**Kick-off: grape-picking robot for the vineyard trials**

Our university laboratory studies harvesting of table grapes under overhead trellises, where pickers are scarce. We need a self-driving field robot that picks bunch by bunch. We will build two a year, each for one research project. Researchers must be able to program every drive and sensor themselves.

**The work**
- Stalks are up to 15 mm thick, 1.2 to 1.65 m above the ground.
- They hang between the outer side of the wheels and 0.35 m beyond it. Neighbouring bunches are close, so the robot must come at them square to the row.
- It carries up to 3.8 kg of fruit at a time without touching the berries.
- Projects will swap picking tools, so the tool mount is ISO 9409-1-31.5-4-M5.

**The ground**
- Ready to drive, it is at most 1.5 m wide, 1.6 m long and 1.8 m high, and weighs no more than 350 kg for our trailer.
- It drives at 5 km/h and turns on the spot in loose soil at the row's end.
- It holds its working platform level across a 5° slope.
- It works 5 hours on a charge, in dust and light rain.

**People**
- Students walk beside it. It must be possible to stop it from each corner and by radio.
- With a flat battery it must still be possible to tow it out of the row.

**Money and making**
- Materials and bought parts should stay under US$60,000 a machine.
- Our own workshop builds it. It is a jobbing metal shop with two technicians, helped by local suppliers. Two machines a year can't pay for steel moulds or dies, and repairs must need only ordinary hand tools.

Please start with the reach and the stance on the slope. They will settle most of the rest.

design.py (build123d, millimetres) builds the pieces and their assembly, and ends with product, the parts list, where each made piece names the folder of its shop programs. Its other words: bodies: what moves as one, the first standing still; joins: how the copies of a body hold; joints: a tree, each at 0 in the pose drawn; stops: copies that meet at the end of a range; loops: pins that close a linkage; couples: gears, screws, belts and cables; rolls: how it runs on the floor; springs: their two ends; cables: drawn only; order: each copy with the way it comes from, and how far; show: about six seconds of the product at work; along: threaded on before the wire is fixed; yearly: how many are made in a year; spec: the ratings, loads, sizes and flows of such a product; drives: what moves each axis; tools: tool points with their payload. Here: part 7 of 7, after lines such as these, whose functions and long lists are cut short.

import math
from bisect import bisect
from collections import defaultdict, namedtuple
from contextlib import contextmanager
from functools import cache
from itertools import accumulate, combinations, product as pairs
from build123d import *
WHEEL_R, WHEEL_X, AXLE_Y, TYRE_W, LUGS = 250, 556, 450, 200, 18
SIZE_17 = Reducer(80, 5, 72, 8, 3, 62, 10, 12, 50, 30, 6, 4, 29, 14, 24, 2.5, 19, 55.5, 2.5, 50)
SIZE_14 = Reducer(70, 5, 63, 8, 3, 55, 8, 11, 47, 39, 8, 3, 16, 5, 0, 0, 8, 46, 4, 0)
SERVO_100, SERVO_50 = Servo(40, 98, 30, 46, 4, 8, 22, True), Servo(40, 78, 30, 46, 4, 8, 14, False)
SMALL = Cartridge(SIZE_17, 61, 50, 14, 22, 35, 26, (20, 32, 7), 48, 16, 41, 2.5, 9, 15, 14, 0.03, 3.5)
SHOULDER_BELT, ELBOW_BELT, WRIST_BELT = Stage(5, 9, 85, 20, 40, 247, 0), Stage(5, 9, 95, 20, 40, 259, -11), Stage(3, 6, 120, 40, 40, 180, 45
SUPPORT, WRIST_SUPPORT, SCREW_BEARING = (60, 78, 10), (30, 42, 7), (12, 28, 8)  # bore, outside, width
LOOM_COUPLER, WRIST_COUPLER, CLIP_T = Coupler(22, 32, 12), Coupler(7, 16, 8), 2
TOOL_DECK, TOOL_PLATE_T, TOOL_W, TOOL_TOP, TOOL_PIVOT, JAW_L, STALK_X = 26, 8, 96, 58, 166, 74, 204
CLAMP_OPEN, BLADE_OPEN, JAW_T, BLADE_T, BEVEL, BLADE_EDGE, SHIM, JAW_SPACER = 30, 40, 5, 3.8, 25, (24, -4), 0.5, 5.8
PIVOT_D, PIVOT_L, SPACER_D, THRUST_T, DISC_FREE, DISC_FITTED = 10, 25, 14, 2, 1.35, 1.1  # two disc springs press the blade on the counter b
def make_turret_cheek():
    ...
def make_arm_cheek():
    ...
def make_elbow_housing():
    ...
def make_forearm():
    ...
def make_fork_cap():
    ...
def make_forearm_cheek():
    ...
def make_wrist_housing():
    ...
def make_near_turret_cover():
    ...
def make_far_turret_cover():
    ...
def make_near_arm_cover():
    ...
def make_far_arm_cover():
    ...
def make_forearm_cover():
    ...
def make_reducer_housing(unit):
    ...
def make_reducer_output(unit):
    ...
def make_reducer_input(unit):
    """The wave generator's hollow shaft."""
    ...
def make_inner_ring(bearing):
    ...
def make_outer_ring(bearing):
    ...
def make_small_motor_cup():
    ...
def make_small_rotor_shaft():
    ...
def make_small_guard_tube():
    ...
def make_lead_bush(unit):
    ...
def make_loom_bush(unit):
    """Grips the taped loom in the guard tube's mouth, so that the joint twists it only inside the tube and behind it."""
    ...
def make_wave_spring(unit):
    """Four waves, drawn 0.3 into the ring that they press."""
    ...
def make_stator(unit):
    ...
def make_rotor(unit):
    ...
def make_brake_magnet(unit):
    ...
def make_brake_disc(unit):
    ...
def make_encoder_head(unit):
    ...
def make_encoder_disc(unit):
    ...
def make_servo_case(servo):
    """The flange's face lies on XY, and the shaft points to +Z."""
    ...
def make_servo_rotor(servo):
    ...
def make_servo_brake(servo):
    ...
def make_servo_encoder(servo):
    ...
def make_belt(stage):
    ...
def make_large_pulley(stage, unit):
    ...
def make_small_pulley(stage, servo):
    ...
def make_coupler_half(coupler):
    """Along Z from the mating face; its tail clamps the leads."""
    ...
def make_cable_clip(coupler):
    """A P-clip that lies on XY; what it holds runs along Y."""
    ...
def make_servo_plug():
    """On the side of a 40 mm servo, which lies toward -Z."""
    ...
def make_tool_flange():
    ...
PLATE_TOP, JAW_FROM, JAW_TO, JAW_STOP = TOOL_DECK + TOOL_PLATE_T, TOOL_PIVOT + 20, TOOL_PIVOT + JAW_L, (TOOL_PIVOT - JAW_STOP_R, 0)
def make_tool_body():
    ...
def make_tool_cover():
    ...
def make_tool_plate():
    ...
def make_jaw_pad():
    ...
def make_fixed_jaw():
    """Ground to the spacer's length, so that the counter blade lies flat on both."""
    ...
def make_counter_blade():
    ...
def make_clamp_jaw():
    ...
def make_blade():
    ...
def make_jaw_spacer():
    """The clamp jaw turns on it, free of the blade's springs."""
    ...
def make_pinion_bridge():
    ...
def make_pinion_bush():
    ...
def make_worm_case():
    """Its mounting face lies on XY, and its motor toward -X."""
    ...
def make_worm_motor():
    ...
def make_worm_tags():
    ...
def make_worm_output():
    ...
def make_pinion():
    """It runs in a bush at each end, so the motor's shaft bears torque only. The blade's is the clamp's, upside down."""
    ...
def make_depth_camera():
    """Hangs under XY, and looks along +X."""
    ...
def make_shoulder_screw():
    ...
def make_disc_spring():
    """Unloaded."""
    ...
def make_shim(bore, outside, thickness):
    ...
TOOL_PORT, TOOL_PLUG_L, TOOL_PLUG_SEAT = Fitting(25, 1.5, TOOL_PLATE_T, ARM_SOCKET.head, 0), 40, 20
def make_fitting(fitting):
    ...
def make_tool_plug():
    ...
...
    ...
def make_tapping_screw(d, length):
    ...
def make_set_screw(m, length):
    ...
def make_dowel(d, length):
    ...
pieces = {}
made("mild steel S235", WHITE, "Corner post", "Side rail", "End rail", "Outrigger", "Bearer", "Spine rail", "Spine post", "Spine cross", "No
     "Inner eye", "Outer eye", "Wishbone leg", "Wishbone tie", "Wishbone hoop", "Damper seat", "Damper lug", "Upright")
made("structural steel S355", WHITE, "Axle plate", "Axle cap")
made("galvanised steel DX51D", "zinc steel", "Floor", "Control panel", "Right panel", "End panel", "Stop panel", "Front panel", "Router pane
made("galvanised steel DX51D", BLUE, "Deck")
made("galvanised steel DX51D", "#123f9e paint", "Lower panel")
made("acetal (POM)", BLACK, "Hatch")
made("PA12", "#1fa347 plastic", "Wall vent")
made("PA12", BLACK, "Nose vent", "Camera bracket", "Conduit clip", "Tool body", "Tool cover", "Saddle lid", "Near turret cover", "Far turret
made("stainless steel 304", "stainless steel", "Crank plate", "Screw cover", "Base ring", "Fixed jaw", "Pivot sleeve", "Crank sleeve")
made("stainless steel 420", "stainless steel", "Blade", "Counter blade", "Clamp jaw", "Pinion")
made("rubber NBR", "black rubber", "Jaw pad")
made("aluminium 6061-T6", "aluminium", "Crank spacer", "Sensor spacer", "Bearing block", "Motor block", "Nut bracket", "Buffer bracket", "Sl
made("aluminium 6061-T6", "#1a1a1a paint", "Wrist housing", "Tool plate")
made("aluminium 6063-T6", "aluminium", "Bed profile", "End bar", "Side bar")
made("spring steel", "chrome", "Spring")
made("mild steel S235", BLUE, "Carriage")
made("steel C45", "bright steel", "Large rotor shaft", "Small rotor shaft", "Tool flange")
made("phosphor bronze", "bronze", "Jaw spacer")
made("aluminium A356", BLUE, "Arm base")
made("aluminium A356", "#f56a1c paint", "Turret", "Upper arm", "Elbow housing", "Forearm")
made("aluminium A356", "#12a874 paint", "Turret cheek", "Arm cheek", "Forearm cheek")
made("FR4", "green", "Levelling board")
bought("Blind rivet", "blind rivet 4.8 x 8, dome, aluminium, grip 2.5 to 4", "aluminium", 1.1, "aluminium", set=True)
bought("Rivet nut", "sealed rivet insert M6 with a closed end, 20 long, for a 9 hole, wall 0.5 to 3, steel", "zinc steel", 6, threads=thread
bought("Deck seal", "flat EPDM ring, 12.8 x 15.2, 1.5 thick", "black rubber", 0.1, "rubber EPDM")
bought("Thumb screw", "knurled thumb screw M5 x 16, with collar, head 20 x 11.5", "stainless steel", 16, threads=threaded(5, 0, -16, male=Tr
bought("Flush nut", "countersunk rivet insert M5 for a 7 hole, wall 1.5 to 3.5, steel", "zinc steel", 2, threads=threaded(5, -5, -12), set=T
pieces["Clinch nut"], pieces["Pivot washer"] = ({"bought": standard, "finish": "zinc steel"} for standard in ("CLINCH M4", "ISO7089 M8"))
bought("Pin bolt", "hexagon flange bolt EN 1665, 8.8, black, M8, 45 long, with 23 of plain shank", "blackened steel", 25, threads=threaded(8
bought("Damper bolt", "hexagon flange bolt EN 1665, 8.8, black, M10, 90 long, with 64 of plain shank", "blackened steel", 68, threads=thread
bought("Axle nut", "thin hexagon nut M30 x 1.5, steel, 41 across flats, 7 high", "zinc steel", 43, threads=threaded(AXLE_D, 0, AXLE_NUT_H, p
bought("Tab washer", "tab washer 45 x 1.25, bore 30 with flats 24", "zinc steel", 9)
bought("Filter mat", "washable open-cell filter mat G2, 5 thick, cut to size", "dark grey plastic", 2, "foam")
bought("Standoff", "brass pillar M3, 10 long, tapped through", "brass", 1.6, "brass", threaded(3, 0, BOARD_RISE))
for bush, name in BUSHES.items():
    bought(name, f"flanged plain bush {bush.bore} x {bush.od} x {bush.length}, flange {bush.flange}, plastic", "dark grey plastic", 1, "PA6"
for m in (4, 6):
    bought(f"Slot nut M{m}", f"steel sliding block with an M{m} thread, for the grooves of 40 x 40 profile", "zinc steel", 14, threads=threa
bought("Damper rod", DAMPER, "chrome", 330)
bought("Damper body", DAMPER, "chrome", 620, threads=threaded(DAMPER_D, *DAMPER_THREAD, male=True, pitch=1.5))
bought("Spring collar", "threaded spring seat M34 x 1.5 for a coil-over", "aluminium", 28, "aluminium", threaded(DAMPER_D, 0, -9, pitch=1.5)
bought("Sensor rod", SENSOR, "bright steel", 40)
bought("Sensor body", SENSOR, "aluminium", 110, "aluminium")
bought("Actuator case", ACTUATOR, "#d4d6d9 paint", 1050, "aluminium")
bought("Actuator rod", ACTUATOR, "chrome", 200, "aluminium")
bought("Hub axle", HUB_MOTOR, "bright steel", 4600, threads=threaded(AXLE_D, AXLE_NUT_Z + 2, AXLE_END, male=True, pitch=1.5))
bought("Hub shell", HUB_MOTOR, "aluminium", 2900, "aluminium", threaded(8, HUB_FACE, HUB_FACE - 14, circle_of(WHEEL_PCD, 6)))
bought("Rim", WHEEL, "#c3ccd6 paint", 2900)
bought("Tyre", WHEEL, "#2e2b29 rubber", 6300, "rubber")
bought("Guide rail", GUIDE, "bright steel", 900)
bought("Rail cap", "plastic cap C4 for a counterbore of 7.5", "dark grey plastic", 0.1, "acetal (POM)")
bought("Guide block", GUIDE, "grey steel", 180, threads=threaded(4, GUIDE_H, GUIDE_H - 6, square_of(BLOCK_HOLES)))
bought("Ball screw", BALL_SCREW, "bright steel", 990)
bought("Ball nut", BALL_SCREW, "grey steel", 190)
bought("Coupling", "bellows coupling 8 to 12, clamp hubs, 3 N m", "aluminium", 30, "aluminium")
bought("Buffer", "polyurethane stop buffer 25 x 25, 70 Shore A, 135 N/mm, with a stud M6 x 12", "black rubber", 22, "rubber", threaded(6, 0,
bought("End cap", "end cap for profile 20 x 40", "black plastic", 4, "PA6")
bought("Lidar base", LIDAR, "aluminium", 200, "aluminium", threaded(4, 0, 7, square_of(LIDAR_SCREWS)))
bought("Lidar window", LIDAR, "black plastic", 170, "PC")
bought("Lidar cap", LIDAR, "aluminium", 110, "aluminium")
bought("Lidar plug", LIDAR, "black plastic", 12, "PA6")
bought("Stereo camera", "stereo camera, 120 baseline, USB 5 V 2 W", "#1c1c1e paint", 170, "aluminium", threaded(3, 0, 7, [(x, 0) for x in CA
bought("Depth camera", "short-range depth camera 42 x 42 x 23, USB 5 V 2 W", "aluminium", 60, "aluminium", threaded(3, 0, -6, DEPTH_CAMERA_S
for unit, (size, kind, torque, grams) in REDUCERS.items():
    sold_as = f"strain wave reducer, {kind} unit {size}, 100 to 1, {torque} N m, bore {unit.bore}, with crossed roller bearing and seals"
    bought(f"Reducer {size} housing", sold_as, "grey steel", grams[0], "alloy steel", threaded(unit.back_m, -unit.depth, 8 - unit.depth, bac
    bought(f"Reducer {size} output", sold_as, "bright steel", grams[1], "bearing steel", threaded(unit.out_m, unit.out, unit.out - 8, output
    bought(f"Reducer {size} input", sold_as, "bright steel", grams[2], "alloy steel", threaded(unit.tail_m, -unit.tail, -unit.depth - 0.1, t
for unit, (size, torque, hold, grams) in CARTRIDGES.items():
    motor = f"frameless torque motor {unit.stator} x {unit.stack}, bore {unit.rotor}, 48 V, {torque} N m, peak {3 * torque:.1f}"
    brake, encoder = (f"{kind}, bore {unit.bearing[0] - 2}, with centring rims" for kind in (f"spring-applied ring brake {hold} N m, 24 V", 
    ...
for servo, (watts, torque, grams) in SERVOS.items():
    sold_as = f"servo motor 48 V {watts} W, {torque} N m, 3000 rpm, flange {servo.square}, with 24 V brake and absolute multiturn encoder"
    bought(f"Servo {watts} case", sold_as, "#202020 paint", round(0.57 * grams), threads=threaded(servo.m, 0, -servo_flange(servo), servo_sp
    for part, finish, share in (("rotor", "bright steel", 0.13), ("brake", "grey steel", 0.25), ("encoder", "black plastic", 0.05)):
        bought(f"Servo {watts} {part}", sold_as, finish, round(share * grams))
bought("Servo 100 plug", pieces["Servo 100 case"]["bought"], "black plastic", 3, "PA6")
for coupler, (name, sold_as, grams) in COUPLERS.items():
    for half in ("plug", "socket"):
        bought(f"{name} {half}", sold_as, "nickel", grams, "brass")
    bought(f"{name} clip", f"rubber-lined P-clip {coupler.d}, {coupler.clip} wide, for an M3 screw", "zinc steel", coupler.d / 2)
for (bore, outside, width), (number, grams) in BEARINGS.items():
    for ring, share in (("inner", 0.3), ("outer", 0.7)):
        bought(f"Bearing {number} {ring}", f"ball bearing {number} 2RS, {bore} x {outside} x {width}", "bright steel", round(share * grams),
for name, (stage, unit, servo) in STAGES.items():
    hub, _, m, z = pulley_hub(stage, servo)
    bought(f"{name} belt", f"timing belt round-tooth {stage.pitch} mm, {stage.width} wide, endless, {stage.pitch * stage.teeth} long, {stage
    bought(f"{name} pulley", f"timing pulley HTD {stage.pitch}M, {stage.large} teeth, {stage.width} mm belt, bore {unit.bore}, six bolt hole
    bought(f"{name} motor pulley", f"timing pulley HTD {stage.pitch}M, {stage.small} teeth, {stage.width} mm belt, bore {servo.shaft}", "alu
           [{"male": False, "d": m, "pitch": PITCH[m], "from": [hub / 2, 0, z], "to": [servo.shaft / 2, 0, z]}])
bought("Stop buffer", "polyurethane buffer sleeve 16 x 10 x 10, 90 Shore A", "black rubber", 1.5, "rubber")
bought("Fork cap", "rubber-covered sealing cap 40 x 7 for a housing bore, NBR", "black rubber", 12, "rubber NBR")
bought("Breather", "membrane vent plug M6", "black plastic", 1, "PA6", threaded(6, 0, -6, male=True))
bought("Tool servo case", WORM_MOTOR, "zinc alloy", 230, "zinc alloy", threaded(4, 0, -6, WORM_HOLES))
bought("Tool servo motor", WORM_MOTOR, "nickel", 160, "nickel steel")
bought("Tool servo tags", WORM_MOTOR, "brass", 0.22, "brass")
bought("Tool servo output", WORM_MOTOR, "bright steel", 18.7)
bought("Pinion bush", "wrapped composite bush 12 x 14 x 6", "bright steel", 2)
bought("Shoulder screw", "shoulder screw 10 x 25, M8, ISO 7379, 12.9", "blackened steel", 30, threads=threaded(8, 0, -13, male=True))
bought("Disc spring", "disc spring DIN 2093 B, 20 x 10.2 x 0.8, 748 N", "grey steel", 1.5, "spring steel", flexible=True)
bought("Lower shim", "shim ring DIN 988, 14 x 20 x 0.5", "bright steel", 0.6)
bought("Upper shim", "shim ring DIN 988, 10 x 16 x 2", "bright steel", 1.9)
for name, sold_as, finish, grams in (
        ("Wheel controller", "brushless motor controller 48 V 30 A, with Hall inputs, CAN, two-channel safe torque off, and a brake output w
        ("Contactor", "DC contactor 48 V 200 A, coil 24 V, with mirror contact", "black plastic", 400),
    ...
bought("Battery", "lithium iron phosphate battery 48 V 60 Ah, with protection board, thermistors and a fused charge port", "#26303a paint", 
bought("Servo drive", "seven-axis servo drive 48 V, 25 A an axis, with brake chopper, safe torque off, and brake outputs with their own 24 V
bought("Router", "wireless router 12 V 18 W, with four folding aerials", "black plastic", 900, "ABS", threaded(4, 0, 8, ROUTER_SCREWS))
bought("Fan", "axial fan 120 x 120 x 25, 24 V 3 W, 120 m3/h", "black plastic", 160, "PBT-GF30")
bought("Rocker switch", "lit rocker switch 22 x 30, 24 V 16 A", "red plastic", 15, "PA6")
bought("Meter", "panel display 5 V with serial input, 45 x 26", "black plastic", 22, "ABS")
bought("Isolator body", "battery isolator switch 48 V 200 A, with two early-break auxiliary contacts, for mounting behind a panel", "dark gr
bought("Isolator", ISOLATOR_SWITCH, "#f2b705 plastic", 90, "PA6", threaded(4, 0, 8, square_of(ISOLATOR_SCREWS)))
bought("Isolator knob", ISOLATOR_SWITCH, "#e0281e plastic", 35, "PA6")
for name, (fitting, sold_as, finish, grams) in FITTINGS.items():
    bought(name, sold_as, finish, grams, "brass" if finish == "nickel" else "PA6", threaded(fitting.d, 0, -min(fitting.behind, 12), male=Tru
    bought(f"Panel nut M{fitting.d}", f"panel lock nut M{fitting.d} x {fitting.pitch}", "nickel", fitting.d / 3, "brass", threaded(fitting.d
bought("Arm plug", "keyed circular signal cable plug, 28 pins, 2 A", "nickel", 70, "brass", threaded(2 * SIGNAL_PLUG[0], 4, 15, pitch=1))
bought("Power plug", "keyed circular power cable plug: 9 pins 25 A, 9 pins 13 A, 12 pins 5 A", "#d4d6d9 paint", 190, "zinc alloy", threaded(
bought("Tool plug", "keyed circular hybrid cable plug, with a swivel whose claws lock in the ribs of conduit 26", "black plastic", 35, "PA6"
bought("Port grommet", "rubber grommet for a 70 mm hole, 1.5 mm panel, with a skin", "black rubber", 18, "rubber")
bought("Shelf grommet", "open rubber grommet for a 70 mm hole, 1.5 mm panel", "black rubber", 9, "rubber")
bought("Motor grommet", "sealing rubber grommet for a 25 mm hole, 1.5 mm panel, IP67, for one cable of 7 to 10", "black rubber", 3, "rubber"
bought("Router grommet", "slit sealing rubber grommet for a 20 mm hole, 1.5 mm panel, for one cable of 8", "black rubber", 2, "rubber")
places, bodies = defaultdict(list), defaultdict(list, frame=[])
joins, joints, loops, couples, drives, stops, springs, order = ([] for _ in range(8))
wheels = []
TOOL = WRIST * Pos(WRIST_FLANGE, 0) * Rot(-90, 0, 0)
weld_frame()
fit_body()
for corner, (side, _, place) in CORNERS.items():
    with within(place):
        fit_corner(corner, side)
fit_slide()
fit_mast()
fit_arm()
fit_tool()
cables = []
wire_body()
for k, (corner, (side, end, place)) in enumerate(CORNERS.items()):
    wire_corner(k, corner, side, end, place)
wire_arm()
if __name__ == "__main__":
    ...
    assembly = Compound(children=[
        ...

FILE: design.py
        *[place * make_belt(ELBOW_BELT) for place in places["Elbow belt"]],  # Elbow belt
        *[place * make_elbow_housing() for place in places["Elbow housing"]],  # Elbow housing
        *[place * make_inner_ring(SUPPORT) for place in places["Bearing 6812 inner"]],  # Bearing 6812 inner
        *[place * make_outer_ring(SUPPORT) for place in places["Bearing 6812 outer"]],  # Bearing 6812 outer
        *[place * make_dowel(5, 12) for place in places["Dowel 5x12"]],  # Dowel 5x12
        *[place * make_arm_cheek() for place in places["Arm cheek"]],  # Arm cheek
        *[place * make_cap_screw(6, 25) for place in places["Cap screw M6x25"]],  # Cap screw M6x25
        *[place * make_coupler_half(LOOM_COUPLER) for place in places["Loom plug"]],  # Loom plug
        *[place * make_coupler_half(LOOM_COUPLER) for place in places["Loom socket"]],  # Loom socket
        *[place * make_near_arm_cover() for place in places["Near arm cover"]],  # Near arm cover
        *[place * make_far_arm_cover() for place in places["Far arm cover"]],  # Far arm cover
        *[place * make_tapping_screw(3.5, 13) for place in places["Tapping screw 3.5x13"]],  # Tapping screw 3.5x13
        *[place * make_turret_cheek() for place in places["Turret cheek"]],  # Turret cheek
        *[place * make_near_turret_cover() for place in places["Near turret cover"]],  # Near turret cover
        *[place * make_far_turret_cover() for place in places["Far turret cover"]],  # Far turret cover
        *[place * make_reducer_housing(SIZE_17) for place in places["Reducer 17 housing"]],  # Reducer 17 housing
        *[place * make_reducer_output(SIZE_17) for place in places["Reducer 17 output"]],  # Reducer 17 output
        *[place * make_reducer_input(SIZE_17) for place in places["Reducer 17 input"]],  # Reducer 17 input
        *[place * make_small_rotor_shaft() for place in places["Small rotor shaft"]],  # Small rotor shaft
        *[place * make_rotor(SMALL) for place in places["Small rotor"]],  # Small rotor
        *[place * make_inner_ring(SMALL.bearing) for place in places["Bearing 6804 inner"]],  # Bearing 6804 inner
        *[place * make_outer_ring(SMALL.bearing) for place in places["Bearing 6804 outer"]],  # Bearing 6804 outer
        *[place * make_small_motor_cup() for place in places["Small motor cup"]],  # Small motor cup
        *[place * make_lead_bush(SMALL) for place in places["Small lead bush"]],  # Small lead bush
        *[place * make_stator(SMALL) for place in places["Small stator"]],  # Small stator
        *[place * make_wave_spring(SMALL) for place in places["Small wave spring"]],  # Small wave spring
        *[place * make_cap_screw(2.5, 45) for place in places["Cap screw M2.5x45"]],  # Cap screw M2.5x45
        *[place * make_brake_magnet(SMALL) for place in places["Small brake magnet"]],  # Small brake magnet
        *[place * make_brake_disc(SMALL) for place in places["Small brake disc"]],  # Small brake disc
        *[place * make_encoder_head(SMALL) for place in places["Small encoder head"]],  # Small encoder head
        *[place * make_encoder_disc(SMALL) for place in places["Small encoder disc"]],  # Small encoder disc
        *[place * make_cap_screw(2.5, 30) for place in places["Cap screw M2.5x30"]],  # Cap screw M2.5x30
        *[place * make_cap_screw(3, 12) for place in places["Cap screw M3x12"]],  # Cap screw M3x12
        *[place * make_forearm() for place in places["Forearm"]],  # Forearm
        *[place * make_small_guard_tube() for place in places["Small guard tube"]],  # Small guard tube
        *[place * make_loom_bush(SMALL) for place in places["Small loom bush"]],  # Small loom bush
        *[place * make_fork_cap() for place in places["Fork cap"]],  # Fork cap
        *[place * make_servo_plug() for place in places["Servo 100 plug"]],  # Servo 100 plug
        *[place * make_button_screw(4, 12) for place in places["Button screw M4x12"]],  # Button screw M4x12
        *[place * make_large_pulley(WRIST_BELT, SIZE_17) for place in places["Wrist pulley"]],  # Wrist pulley
        *[place * make_cap_screw(2.5, 12) for place in places["Cap screw M2.5x12"]],  # Cap screw M2.5x12
        *[place * make_small_pulley(WRIST_BELT, SERVO_100) for place in places["Wrist motor pulley"]],  # Wrist motor pulley
        *[place * make_set_screw(3, 5) for place in places["Set screw M3x5"]],  # Set screw M3x5
        *[place * make_belt(WRIST_BELT) for place in places["Wrist belt"]],  # Wrist belt
        *[place * make_wrist_housing() for place in places["Wrist housing"]],  # Wrist housing
        *[place * make_inner_ring(WRIST_SUPPORT) for place in places["Bearing 6806 inner"]],  # Bearing 6806 inner
        *[place * make_outer_ring(WRIST_SUPPORT) for place in places["Bearing 6806 outer"]],  # Bearing 6806 outer
        *[place * make_dowel(4, 12) for place in places["Dowel 4x12"]],  # Dowel 4x12
        *[place * make_forearm_cheek() for place in places["Forearm cheek"]],  # Forearm cheek
        *[place * make_coupler_half(WRIST_COUPLER) for place in places["Wrist plug"]],  # Wrist plug
        *[place * make_coupler_half(WRIST_COUPLER) for place in places["Wrist socket"]],  # Wrist socket
        *[place * make_cable_clip(WRIST_COUPLER) for place in places["Wrist clip"]],  # Wrist clip
        *[place * make_forearm_cover() for place in places["Forearm cover"]],  # Forearm cover
        *[place * make_reducer_housing(SIZE_14) for place in places["Reducer 14 housing"]],  # Reducer 14 housing
        *[place * make_reducer_output(SIZE_14) for place in places["Reducer 14 output"]],  # Reducer 14 output
        *[place * make_reducer_input(SIZE_14) for place in places["Reducer 14 input"]],  # Reducer 14 input
        *[place * make_servo_case(SERVO_50) for place in places["Servo 50 case"]],  # Servo 50 case
        *[place * make_servo_rotor(SERVO_50) for place in places["Servo 50 rotor"]],  # Servo 50 rotor
        *[place * make_servo_brake(SERVO_50) for place in places["Servo 50 brake"]],  # Servo 50 brake
        *[place * make_servo_encoder(SERVO_50) for place in places["Servo 50 encoder"]],  # Servo 50 encoder
        *[place * make_tool_flange() for place in places["Tool flange"]],  # Tool flange
        *[place * make_tool_body() for place in places["Tool body"]],  # Tool body
        *[place * make_button_screw(5, 12) for place in places["Button screw M5x12"]],  # Button screw M5x12
        *[place * make_depth_camera() for place in places["Depth camera"]],  # Depth camera
        *[place * make_cap_screw(3, 8) for place in places["Cap screw M3x8"]],  # Cap screw M3x8
        *[place * make_tool_plate() for place in places["Tool plate"]],  # Tool plate
        *[place * make_pinion_bush() for place in places["Pinion bush"]],  # Pinion bush
        *[place * make_dowel(8, 22) for place in places["Dowel 8x22"]],  # Dowel 8x22
        *[place * make_worm_case() for place in places["Tool servo case"]],  # Tool servo case
        *[place * make_worm_output() for place in places["Tool servo output"]],  # Tool servo output
        *[place * make_worm_motor() for place in places["Tool servo motor"]],  # Tool servo motor
        *[place * make_worm_tags() for place in places["Tool servo tags"]],  # Tool servo tags
        *[place * make_pinion() for place in places["Pinion"]],  # Pinion
        *[place * make_jaw_spacer() for place in places["Jaw spacer"]],  # Jaw spacer
        *[place * make_shim(SPACER_D + 0.1, 20, SHIM) for place in places["Lower shim"]],  # Lower shim
        *[place * make_clamp_jaw() for place in places["Clamp jaw"]],  # Clamp jaw
        *[place * make_jaw_pad() for place in places["Jaw pad"]],  # Jaw pad
        *[place * make_fixed_jaw() for place in places["Fixed jaw"]],  # Fixed jaw
        *[place * make_counter_blade() for place in places["Counter blade"]],  # Counter blade
        *[place * make_blade() for place in places["Blade"]],  # Blade
        *[place * make_shim(PIVOT_D + 0.1, 16, THRUST_T) for place in places["Upper shim"]],  # Upper shim
        *[place * make_disc_spring() for place in places["Disc spring"]],  # Disc spring
        *[place * make_shoulder_screw() for place in places["Shoulder screw"]],  # Shoulder screw
        *[place * make_shim(8.4, 16, 1.6) for place in places["Pivot washer"]],  # Pivot washer
        *[place * make_pinion_bridge() for place in places["Pinion bridge"]],  # Pinion bridge
        *[place * make_fitting(TOOL_PORT) for place in places["Tool socket"]],  # Tool socket
        *[place * make_tool_plug() for place in places["Tool plug"]],  # Tool plug
        *[place * make_tool_cover() for place in places["Tool cover"]],  # Tool cover
        *[place * make_tapping_screw(4.2, 22) for place in places["Tapping screw 4.2x22"]],  # Tapping screw 4.2x22
    ])

product = {
    "name": "Vineyard harvesting rover",
    "yearly": 2,  # a laboratory's prototype
    "pieces": pieces,
    "bodies": dict(bodies),
    "joins": joins,
    "joints": joints,
    "loops": loops,
    "couples": couples,
    "stops": stops,
    "springs": springs,
    "drives": drives,
    "tools": [{"on": "Fixed jaw-1", "at": list((TOOL * Pos(STALK_X, 0, PLATE_TOP + SHIM + JAW_T / 2)).position), "payload_kg": 3.8}],  # fruit, beside the tool's own 2 kg
    "rolls": {"along": [0, 1, 0], "wheels": wheels},
    "cables": cables,
    "order": order,
    "show": [
        {"move": {"roll": 500}, "seconds": 0.8},
        {"move": {"A1": 25, "A2": 25, "A3": -70, "A4": 20, "A5": 45, "A6": -20, "clamp": 8, "blade": 8}, "seconds": 1.1},
        {"move": {"clamp": CLAMP_OPEN - 6, "blade": 24}, "seconds": 1.1},
        {"move": {"blade": BLADE_OPEN}, "seconds": 1.1},
        {"move": {"slide": -300, "A1": -110, "A2": 35, "A3": 10, "A4": 0, "A5": -45, "A6": 0, "blade": 16}, "seconds": 1.6},
        {"move": {"clamp": 14, "blade": 6}, "seconds": 0.7},
        {"move": {"slide": 0, "A1": 0, "A2": 0, "A3": 0, "A5": 0, "clamp": 0, "blade": 0}, "seconds": 1.3},
    ],
    "spec": {
        "grams": 270000, "volts": 48, "watts": 450, "run_hours": 5,  # the mass and the mean power are estimates
        "loads": [{"on": "Tyre-1", "newtons": 1600, "way": [0, 0, 1], "at": [WHEEL_X, AXLE_Y, 0]}],  # twice what a wheel on the heavier side bears at rest
    },
}
